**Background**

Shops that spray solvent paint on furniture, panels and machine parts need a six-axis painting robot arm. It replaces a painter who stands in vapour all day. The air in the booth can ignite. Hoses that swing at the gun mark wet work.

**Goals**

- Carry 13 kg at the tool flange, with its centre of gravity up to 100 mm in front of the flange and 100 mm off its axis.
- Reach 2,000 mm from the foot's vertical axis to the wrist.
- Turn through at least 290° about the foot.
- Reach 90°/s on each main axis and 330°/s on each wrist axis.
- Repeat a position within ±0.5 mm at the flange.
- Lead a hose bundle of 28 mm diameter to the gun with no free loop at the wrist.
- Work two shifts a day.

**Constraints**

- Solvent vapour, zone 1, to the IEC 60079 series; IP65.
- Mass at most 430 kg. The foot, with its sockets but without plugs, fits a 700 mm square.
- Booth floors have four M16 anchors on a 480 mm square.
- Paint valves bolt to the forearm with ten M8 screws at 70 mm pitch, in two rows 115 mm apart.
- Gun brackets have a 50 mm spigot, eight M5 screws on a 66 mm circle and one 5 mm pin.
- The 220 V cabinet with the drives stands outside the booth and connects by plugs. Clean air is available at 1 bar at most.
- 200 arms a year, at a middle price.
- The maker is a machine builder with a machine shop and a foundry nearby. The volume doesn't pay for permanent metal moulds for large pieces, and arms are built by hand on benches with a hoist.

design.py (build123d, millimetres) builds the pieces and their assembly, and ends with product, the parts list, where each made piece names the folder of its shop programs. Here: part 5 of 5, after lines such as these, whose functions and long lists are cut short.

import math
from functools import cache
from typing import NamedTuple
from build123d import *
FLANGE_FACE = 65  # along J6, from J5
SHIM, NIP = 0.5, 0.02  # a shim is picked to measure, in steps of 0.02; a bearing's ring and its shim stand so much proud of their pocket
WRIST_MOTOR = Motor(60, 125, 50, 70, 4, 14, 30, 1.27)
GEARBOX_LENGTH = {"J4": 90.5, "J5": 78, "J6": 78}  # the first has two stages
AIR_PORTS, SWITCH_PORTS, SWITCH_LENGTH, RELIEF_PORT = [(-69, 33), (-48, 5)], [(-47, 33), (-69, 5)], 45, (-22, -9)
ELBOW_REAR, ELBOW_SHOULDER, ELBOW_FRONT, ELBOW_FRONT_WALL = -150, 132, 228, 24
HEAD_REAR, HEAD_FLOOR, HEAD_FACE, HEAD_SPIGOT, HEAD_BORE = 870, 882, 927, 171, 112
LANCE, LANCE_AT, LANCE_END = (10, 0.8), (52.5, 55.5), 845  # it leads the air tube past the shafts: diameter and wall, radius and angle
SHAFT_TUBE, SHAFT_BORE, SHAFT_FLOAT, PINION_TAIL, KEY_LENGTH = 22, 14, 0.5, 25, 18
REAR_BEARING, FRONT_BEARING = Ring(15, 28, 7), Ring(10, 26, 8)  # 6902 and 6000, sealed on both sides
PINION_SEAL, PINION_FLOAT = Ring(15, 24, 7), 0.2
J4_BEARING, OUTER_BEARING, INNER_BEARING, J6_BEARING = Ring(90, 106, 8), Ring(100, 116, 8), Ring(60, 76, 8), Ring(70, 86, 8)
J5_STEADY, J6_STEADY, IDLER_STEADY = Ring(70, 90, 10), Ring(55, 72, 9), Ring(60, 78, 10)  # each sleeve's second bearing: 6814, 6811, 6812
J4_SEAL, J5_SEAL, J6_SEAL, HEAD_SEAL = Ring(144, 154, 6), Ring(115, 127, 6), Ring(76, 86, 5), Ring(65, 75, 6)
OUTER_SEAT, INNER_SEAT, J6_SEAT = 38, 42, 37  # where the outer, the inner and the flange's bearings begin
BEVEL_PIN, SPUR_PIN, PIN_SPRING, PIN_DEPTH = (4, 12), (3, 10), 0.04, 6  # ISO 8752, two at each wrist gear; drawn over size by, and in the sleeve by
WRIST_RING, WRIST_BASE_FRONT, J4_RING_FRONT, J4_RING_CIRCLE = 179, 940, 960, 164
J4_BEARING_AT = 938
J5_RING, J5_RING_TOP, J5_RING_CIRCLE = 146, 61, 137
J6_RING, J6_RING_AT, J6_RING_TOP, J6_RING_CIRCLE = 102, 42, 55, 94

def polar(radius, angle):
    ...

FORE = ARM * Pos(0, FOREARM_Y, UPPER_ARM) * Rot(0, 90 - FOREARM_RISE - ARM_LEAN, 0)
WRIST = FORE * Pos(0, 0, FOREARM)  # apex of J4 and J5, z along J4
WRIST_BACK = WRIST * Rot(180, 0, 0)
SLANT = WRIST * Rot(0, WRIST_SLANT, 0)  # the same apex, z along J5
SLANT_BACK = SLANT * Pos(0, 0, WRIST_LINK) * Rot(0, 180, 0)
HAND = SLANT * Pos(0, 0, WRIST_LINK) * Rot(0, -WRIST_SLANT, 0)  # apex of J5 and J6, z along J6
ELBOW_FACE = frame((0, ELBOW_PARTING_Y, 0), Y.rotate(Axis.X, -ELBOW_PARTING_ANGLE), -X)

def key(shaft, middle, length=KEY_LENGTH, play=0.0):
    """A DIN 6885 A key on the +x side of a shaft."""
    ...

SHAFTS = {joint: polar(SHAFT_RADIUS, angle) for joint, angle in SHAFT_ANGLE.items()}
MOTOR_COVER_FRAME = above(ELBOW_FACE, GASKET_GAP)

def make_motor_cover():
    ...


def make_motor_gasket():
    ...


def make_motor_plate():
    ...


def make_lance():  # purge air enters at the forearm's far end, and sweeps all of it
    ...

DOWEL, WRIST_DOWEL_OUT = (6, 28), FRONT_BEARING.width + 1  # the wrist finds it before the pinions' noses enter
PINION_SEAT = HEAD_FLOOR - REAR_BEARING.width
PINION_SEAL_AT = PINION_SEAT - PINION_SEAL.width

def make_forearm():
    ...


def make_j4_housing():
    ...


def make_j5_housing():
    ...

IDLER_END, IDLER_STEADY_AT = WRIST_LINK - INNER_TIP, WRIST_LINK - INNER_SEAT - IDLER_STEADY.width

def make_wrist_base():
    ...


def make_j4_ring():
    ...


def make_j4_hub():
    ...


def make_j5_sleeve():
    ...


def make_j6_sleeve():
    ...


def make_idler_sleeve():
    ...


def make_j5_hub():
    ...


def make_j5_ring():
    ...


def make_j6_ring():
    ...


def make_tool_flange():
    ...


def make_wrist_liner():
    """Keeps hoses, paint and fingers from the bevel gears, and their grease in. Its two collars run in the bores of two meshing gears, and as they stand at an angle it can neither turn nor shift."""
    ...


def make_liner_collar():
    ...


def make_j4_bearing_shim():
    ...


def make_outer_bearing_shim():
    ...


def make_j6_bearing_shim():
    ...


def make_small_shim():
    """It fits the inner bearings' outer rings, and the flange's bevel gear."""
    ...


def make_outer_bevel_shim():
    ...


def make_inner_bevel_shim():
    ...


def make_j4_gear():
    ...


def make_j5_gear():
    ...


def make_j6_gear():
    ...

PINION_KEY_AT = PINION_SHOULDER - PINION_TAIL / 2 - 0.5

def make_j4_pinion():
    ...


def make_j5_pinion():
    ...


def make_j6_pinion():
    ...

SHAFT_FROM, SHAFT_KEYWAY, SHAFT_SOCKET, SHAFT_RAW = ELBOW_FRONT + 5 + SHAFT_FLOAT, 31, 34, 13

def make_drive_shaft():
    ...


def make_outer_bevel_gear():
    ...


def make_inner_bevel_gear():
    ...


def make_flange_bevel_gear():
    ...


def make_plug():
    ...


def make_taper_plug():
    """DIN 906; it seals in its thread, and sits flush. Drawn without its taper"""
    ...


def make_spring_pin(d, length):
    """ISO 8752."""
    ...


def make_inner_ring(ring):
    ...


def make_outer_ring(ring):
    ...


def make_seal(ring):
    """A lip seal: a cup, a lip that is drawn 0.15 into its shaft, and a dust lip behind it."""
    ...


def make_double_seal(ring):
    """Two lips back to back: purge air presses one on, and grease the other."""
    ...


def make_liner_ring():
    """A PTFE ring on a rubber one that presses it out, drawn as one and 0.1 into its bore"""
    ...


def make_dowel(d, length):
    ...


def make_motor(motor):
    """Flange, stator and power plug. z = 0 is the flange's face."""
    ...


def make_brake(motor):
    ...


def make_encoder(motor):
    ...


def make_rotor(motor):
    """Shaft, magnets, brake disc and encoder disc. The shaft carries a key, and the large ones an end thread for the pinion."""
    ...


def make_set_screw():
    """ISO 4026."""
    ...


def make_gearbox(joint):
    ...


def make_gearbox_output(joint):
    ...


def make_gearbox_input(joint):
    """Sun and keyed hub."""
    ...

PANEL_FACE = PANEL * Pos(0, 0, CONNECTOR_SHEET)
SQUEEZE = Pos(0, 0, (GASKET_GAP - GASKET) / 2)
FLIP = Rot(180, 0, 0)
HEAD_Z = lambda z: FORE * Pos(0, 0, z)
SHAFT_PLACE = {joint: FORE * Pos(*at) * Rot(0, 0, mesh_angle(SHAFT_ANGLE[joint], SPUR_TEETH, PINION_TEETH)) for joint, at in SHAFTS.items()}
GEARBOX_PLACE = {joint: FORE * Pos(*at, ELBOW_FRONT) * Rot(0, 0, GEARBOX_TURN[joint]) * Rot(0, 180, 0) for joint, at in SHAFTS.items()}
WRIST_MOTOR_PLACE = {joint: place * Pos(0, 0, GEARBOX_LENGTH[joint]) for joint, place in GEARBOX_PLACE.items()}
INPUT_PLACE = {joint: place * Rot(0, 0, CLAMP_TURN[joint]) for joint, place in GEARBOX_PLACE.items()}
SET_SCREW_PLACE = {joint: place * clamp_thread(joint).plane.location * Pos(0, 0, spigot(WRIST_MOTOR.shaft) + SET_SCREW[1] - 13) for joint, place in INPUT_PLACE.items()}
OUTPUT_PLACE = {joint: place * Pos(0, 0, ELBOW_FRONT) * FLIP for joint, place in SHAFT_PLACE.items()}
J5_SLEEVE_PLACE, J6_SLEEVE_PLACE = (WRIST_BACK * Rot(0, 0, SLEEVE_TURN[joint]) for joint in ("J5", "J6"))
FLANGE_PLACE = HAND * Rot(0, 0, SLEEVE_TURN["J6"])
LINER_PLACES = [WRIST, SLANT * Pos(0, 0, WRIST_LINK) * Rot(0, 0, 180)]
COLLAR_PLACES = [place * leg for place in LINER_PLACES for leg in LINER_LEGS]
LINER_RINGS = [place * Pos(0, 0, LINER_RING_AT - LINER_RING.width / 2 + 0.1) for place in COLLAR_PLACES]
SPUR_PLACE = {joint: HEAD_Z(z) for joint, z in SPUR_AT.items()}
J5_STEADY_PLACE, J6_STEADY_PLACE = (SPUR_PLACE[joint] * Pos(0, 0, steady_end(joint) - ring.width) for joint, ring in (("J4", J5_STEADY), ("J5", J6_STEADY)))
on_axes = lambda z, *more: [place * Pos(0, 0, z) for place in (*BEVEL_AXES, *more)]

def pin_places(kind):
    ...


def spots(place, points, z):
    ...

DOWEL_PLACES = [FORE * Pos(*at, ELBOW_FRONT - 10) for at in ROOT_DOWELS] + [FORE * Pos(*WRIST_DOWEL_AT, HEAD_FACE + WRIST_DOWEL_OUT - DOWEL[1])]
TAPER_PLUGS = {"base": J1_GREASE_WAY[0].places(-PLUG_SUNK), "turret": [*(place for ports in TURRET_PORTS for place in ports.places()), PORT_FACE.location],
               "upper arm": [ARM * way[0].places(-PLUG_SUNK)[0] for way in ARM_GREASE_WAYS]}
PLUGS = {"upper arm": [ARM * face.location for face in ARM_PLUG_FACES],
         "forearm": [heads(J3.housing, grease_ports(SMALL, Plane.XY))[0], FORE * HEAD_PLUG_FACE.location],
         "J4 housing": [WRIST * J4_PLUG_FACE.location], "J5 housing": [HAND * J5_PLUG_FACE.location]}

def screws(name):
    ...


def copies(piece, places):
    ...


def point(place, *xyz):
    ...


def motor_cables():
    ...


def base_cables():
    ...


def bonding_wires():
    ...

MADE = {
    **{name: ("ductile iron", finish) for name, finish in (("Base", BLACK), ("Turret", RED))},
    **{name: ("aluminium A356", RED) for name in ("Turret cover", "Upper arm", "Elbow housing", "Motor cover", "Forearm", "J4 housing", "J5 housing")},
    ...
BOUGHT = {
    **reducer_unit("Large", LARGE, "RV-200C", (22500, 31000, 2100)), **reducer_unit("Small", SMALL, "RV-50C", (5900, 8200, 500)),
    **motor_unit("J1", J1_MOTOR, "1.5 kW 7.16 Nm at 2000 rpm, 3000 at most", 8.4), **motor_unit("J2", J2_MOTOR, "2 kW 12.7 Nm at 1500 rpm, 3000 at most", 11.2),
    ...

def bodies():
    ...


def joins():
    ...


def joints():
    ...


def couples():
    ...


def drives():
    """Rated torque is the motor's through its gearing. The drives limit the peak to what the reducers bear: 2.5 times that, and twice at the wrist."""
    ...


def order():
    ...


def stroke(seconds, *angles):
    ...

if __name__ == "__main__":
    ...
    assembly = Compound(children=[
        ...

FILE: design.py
        FORE * MOTOR_COVER_FRAME.location * make_motor_cover(),  # Motor cover-1
        FORE * ELBOW_FACE.location * SQUEEZE * make_motor_gasket(),  # Motor gasket-1
        HEAD_Z(ELBOW_FRONT) * make_motor_plate(),  # Motor plate-1
        FORE * Pos(*polar(*LANCE_AT), ELBOW_FRONT) * make_lance(),  # Lance-1
        *copies(make_dowel(*DOWEL), DOWEL_PLACES),  # Dowel
        *copies(make_motor(WRIST_MOTOR), WRIST_MOTOR_PLACE.values()),  # Wrist motor
        *copies(make_brake(WRIST_MOTOR), WRIST_MOTOR_PLACE.values()),  # Wrist brake
        *copies(make_encoder(WRIST_MOTOR), WRIST_MOTOR_PLACE.values()),  # Wrist encoder
        *copies(make_rotor(WRIST_MOTOR), [place * Pos(0, 0, GEARBOX_LENGTH[joint]) for joint, place in INPUT_PLACE.items()]),  # Wrist rotor
        GEARBOX_PLACE["J4"] * make_gearbox("J4"),  # J4 gearbox-1
        OUTPUT_PLACE["J4"] * make_gearbox_output("J4"),  # J4 gearbox output-1
        INPUT_PLACE["J4"] * make_gearbox_input("J4"),  # J4 gearbox input-1
        GEARBOX_PLACE["J5"] * make_gearbox("J5"),  # J5 gearbox-1
        OUTPUT_PLACE["J5"] * make_gearbox_output("J5"),  # J5 gearbox output-1
        INPUT_PLACE["J5"] * make_gearbox_input("J5"),  # J5 gearbox input-1
        GEARBOX_PLACE["J6"] * make_gearbox("J6"),  # J6 gearbox-1
        OUTPUT_PLACE["J6"] * make_gearbox_output("J6"),  # J6 gearbox output-1
        INPUT_PLACE["J6"] * make_gearbox_input("J6"),  # J6 gearbox input-1
        *copies(make_set_screw(), SET_SCREW_PLACE.values()),  # Set screw
        *copies(make_drive_shaft(), [place * Pos(0, 0, SHAFT_FROM) for place in SHAFT_PLACE.values()]),  # Drive shaft
        FORE * make_forearm(),  # Forearm-1
        HEAD_Z(HEAD_FLOOR - HEAD_SEAL.width) * make_seal(HEAD_SEAL),  # Head seal-1
        SHAFT_PLACE["J4"] * make_j4_pinion(),  # J4 pinion-1
        SHAFT_PLACE["J5"] * make_j5_pinion(),  # J5 pinion-1
        SHAFT_PLACE["J6"] * make_j6_pinion(),  # J6 pinion-1
        *copies(key(SHAFT_BORE, PINION_KEY_AT), SHAFT_PLACE.values()),  # Key
        *copies(make_double_seal(PINION_SEAL), spots(FORE, SHAFTS.values(), PINION_SEAL_AT)),  # Pinion seal
        *copies(make_inner_ring(REAR_BEARING), spots(FORE, SHAFTS.values(), PINION_SEAT)),  # Rear bearing inner
        *copies(make_outer_ring(REAR_BEARING), spots(FORE, SHAFTS.values(), PINION_SEAT)),  # Rear bearing outer
        *copies(make_inner_ring(FRONT_BEARING), spots(FORE, SHAFTS.values(), HEAD_FACE)),  # Front bearing inner
        *copies(make_outer_ring(FRONT_BEARING), spots(FORE, SHAFTS.values(), HEAD_FACE)),  # Front bearing outer
        SPUR_PLACE["J4"] * make_j4_gear(),  # J4 gear-1
        SPUR_PLACE["J5"] * make_j5_gear(),  # J5 gear-1
        SPUR_PLACE["J6"] * make_j6_gear(),  # J6 gear-1
        *copies(make_spring_pin(*SPUR_PIN), pin_places("Spur pin")),  # Spur pin
        J5_STEADY_PLACE * make_inner_ring(J5_STEADY),  # J5 sleeve bearing inner-1
        J5_STEADY_PLACE * make_outer_ring(J5_STEADY),  # J5 sleeve bearing outer-1
        J6_STEADY_PLACE * make_inner_ring(J6_STEADY),  # J6 sleeve bearing inner-1

        J6_STEADY_PLACE * make_outer_ring(J6_STEADY),  # J6 sleeve bearing outer-1
        FORE * make_wrist_base(),  # Wrist base-1
        FORE * make_j4_ring(),  # J4 ring-1
        HEAD_Z(J4_RING_FRONT - 1) * FLIP * make_seal(J4_SEAL),  # J4 seal-1
        HEAD_Z(J4_BEARING_AT) * make_inner_ring(J4_BEARING),  # J4 bearing inner-1
        HEAD_Z(J4_BEARING_AT) * make_outer_ring(J4_BEARING),  # J4 bearing outer-1
        HEAD_Z(J4_BEARING_AT - SHIM) * make_j4_bearing_shim(),  # J4 bearing shim-1
        WRIST_BACK * make_j4_hub(),  # J4 hub-1
        WRIST * make_j4_housing(),  # J4 housing-1
        J5_SLEEVE_PLACE * make_j5_sleeve(),  # J5 sleeve-1
        J6_SLEEVE_PLACE * make_j6_sleeve(),  # J6 sleeve-1
        *copies(make_inner_ring(OUTER_BEARING), on_axes(OUTER_SEAT)),  # Outer bearing inner
        *copies(make_outer_ring(OUTER_BEARING), on_axes(OUTER_SEAT)),  # Outer bearing outer
        *copies(make_inner_ring(INNER_BEARING), on_axes(INNER_SEAT)),  # Inner bearing inner
        *copies(make_outer_ring(INNER_BEARING), on_axes(INNER_SEAT)),  # Inner bearing outer
        *copies(make_outer_bearing_shim(), on_axes(OUTER_SEAT - SHIM)),  # Outer bearing shim
        *copies(make_outer_bevel_shim(), on_axes(OUTER_SEAT - SHIM)),  # Outer bevel shim
        *copies(make_inner_bevel_shim(), on_axes(INNER_SEAT - SHIM, SLANT_BACK)),  # Inner bevel shim
        *copies(make_small_shim(), [*on_axes(INNER_SEAT - SHIM), HAND * Pos(0, 0, J6_SEAT - SHIM)]),  # Small shim
        *copies(make_spring_pin(*BEVEL_PIN), pin_places("Bevel pin")),  # Bevel pin
        *copies(make_outer_bevel_gear(), [J5_SLEEVE_PLACE, SLANT]),  # Outer bevel gear
        *copies(make_inner_bevel_gear(), [J6_SLEEVE_PLACE, SLANT, SLANT_BACK]),  # Inner bevel gear
        SLANT * make_idler_sleeve(),  # Idler sleeve-1
        SLANT * Pos(0, 0, IDLER_STEADY_AT) * make_inner_ring(IDLER_STEADY),  # Idler bearing inner-1
        SLANT * Pos(0, 0, IDLER_STEADY_AT) * make_outer_ring(IDLER_STEADY),  # Idler bearing outer-1
        *copies(make_wrist_liner(), LINER_PLACES),  # Wrist liner
        *copies(make_liner_collar(), COLLAR_PLACES),  # Liner collar
        *copies(make_liner_ring(), LINER_RINGS),  # Liner ring
        SLANT * make_j5_ring(),  # J5 ring-1
        SLANT * Pos(0, 0, J5_RING_TOP - 0.5) * FLIP * make_seal(J5_SEAL),  # J5 seal-1
        SLANT * make_j5_hub(),  # J5 hub-1
        HAND * make_j5_housing(),  # J5 housing-1
        HAND * Pos(0, 0, J6_SEAT) * make_inner_ring(J6_BEARING),  # J6 bearing inner-1
        HAND * Pos(0, 0, J6_SEAT) * make_outer_ring(J6_BEARING),  # J6 bearing outer-1
        HAND * Pos(0, 0, J6_SEAT - SHIM) * make_j6_bearing_shim(),  # J6 bearing shim-1
        HAND * make_j6_ring(),  # J6 ring-1
        HAND * Pos(0, 0, J6_RING_TOP - 1) * FLIP * make_seal(J6_SEAL),  # J6 seal-1
        FLANGE_PLACE * make_flange_bevel_gear(),  # Flange bevel gear-1
        FLANGE_PLACE * make_tool_flange(),  # Tool flange-1
        *copies(make_plug(), sum(PLUGS.values(), [])),  # Plug
        *copies(make_taper_plug(), sum(TAPER_PLUGS.values(), [])),  # Taper plug
        *screws("J1 case bolt"),  # J1 case bolt
        *screws("J1 hub bolt"),  # J1 hub bolt
        *screws("J1 gear screw"),  # J1 gear screw
        *screws("J1 motor screw"),  # J1 motor screw
        *screws("J1 pinion screw"),  # J1 pinion screw
        *screws("J1 tube screw"),  # J1 tube screw
        *screws("J1 hub bracket screw"),  # J1 hub bracket screw
        *screws("J1 case bracket screw"),  # J1 case bracket screw
        *screws("J2 case bolt"),  # J2 case bolt
        *screws("J2 hub bolt"),  # J2 hub bolt
        *screws("J2 gear screw"),  # J2 gear screw
        *screws("J2 motor screw"),  # J2 motor screw
        *screws("J2 pinion screw"),  # J2 pinion screw
        *screws("J2 tube screw"),  # J2 tube screw
        *screws("J2 hub bracket screw"),  # J2 hub bracket screw
        *screws("J2 case bracket screw"),  # J2 case bracket screw
        *screws("J3 case bolt"),  # J3 case bolt
        *screws("J3 hub bolt"),  # J3 hub bolt
        *screws("J3 gear screw"),  # J3 gear screw
        *screws("J3 motor screw"),  # J3 motor screw
        *screws("J3 pinion screw"),  # J3 pinion screw
        *screws("J3 tube screw"),  # J3 tube screw
        *screws("J3 hub bracket screw"),  # J3 hub bracket screw
        *screws("J3 case bracket screw"),  # J3 case bracket screw
        *screws("Bottom cover screw"),  # Bottom cover screw
        *screws("Connector plate screw"),  # Connector plate screw
        *screws("Socket screw"),  # Socket screw
        *screws("Earth screw"),  # Earth screw
        *screws("Board screw"),  # Board screw
        *screws("Shelf screw"),  # Shelf screw
        *screws("Turret cover screw"),  # Turret cover screw
        *screws("Stop block screw"),  # Stop block screw
        *screws("Buffer screw"),  # Buffer screw
        *screws("Arm buffer screw"),  # Arm buffer screw
        *screws("Shoulder cover screw"),  # Shoulder cover screw
        *screws("Elbow cover screw"),  # Elbow cover screw
        *screws("Motor cover screw"),  # Motor cover screw
        *screws("Motor plate screw"),  # Motor plate screw
        *screws("Gearbox screw"),  # Gearbox screw
        *screws("Wrist motor screw"),  # Wrist motor screw
        *screws("Root bolt"),  # Root bolt
        *screws("J4 ring screw"),  # J4 ring screw
        *screws("J4 hub screw"),  # J4 hub screw
        *screws("Wrist base screw"),  # Wrist base screw
        *screws("J4 gear screw"),  # J4 gear screw
        *screws("J5 gear screw"),  # J5 gear screw
        *screws("J6 gear screw"),  # J6 gear screw
        *screws("J5 sleeve bevel screw"),  # J5 sleeve bevel screw
        *screws("J6 sleeve bevel screw"),  # J6 sleeve bevel screw
        *screws("J5 hub bevel screw"),  # J5 hub bevel screw
        *screws("Idler rear screw"),  # Idler rear screw
        *screws("Idler front screw"),  # Idler front screw
        *screws("Flange bevel screw"),  # Flange bevel screw
        *screws("J5 ring screw"),  # J5 ring screw
        *screws("J5 flange screw"),  # J5 flange screw
        *screws("J6 ring screw"),  # J6 ring screw
        *screws("Base bonding screw"),  # Base bonding screw
        *screws("Turret bonding screw"),  # Turret bonding screw
        *screws("Arm bonding screw"),  # Arm bonding screw
        *screws("Elbow bonding screw"),  # Elbow bonding screw
    ])

    product = {
        "name": "Six-axis explosion-proof spraying robot, 13 kg, 2,000 mm",
        "yearly": 200,
        "pieces": {**{name: {"folder": name.lower().replace(" ", "_"), "material": material, "finish": finish} for name, (material, finish) in MADE.items()}, **BOUGHT},
        "bodies": bodies(),
        "joins": joins(),
        "joints": joints(),
        "couples": couples(),
        "drives": drives(),
        "tools": [{"on": "Tool flange-1", "at": list(point(HAND, 0, 0, FLANGE_FACE)), "payload_kg": 13}],
        "cables": [*motor_cables(), *base_cables(), *bonding_wires()],
        "order": order(),
        "show": [stroke(1.2, -35, 35, 5, 0, 0, 0), stroke(0.9, 35, 35, 5, 60, -40, 90), stroke(0.4, 35, 50, -5, 60, -40, 90), stroke(0.9, -35, 50, -5, -60, 40, -90),
                 stroke(0.4, -35, 68, -15, -60, 40, -90), stroke(0.9, 35, 68, -15, 130, -110, 280), stroke(1.3, 0, 0, 0, 0, 0, 0)],
        "stands": False,
        "mounted": ["Base-1"],
        "spec": {"grams": 385000, "ip": 65, "volts": 220,
                 "loads": [{"in": name, "bar": 1} for name in ("Base-1", "Turret-1", "Upper arm-1", "Elbow housing-1")],  # the most that the purge box may give
                 # purge air, from its tube's end at the forearm's head back to the outlet union
                 "flows": [{"of": "air", "bar": 1, "in": list(point(FORE, *polar(*LANCE_AT), LANCE_END + 12)), "out": list(point(PANEL_FACE, *AIR_PORTS[1], -40)), "bore": 6}]},
    }
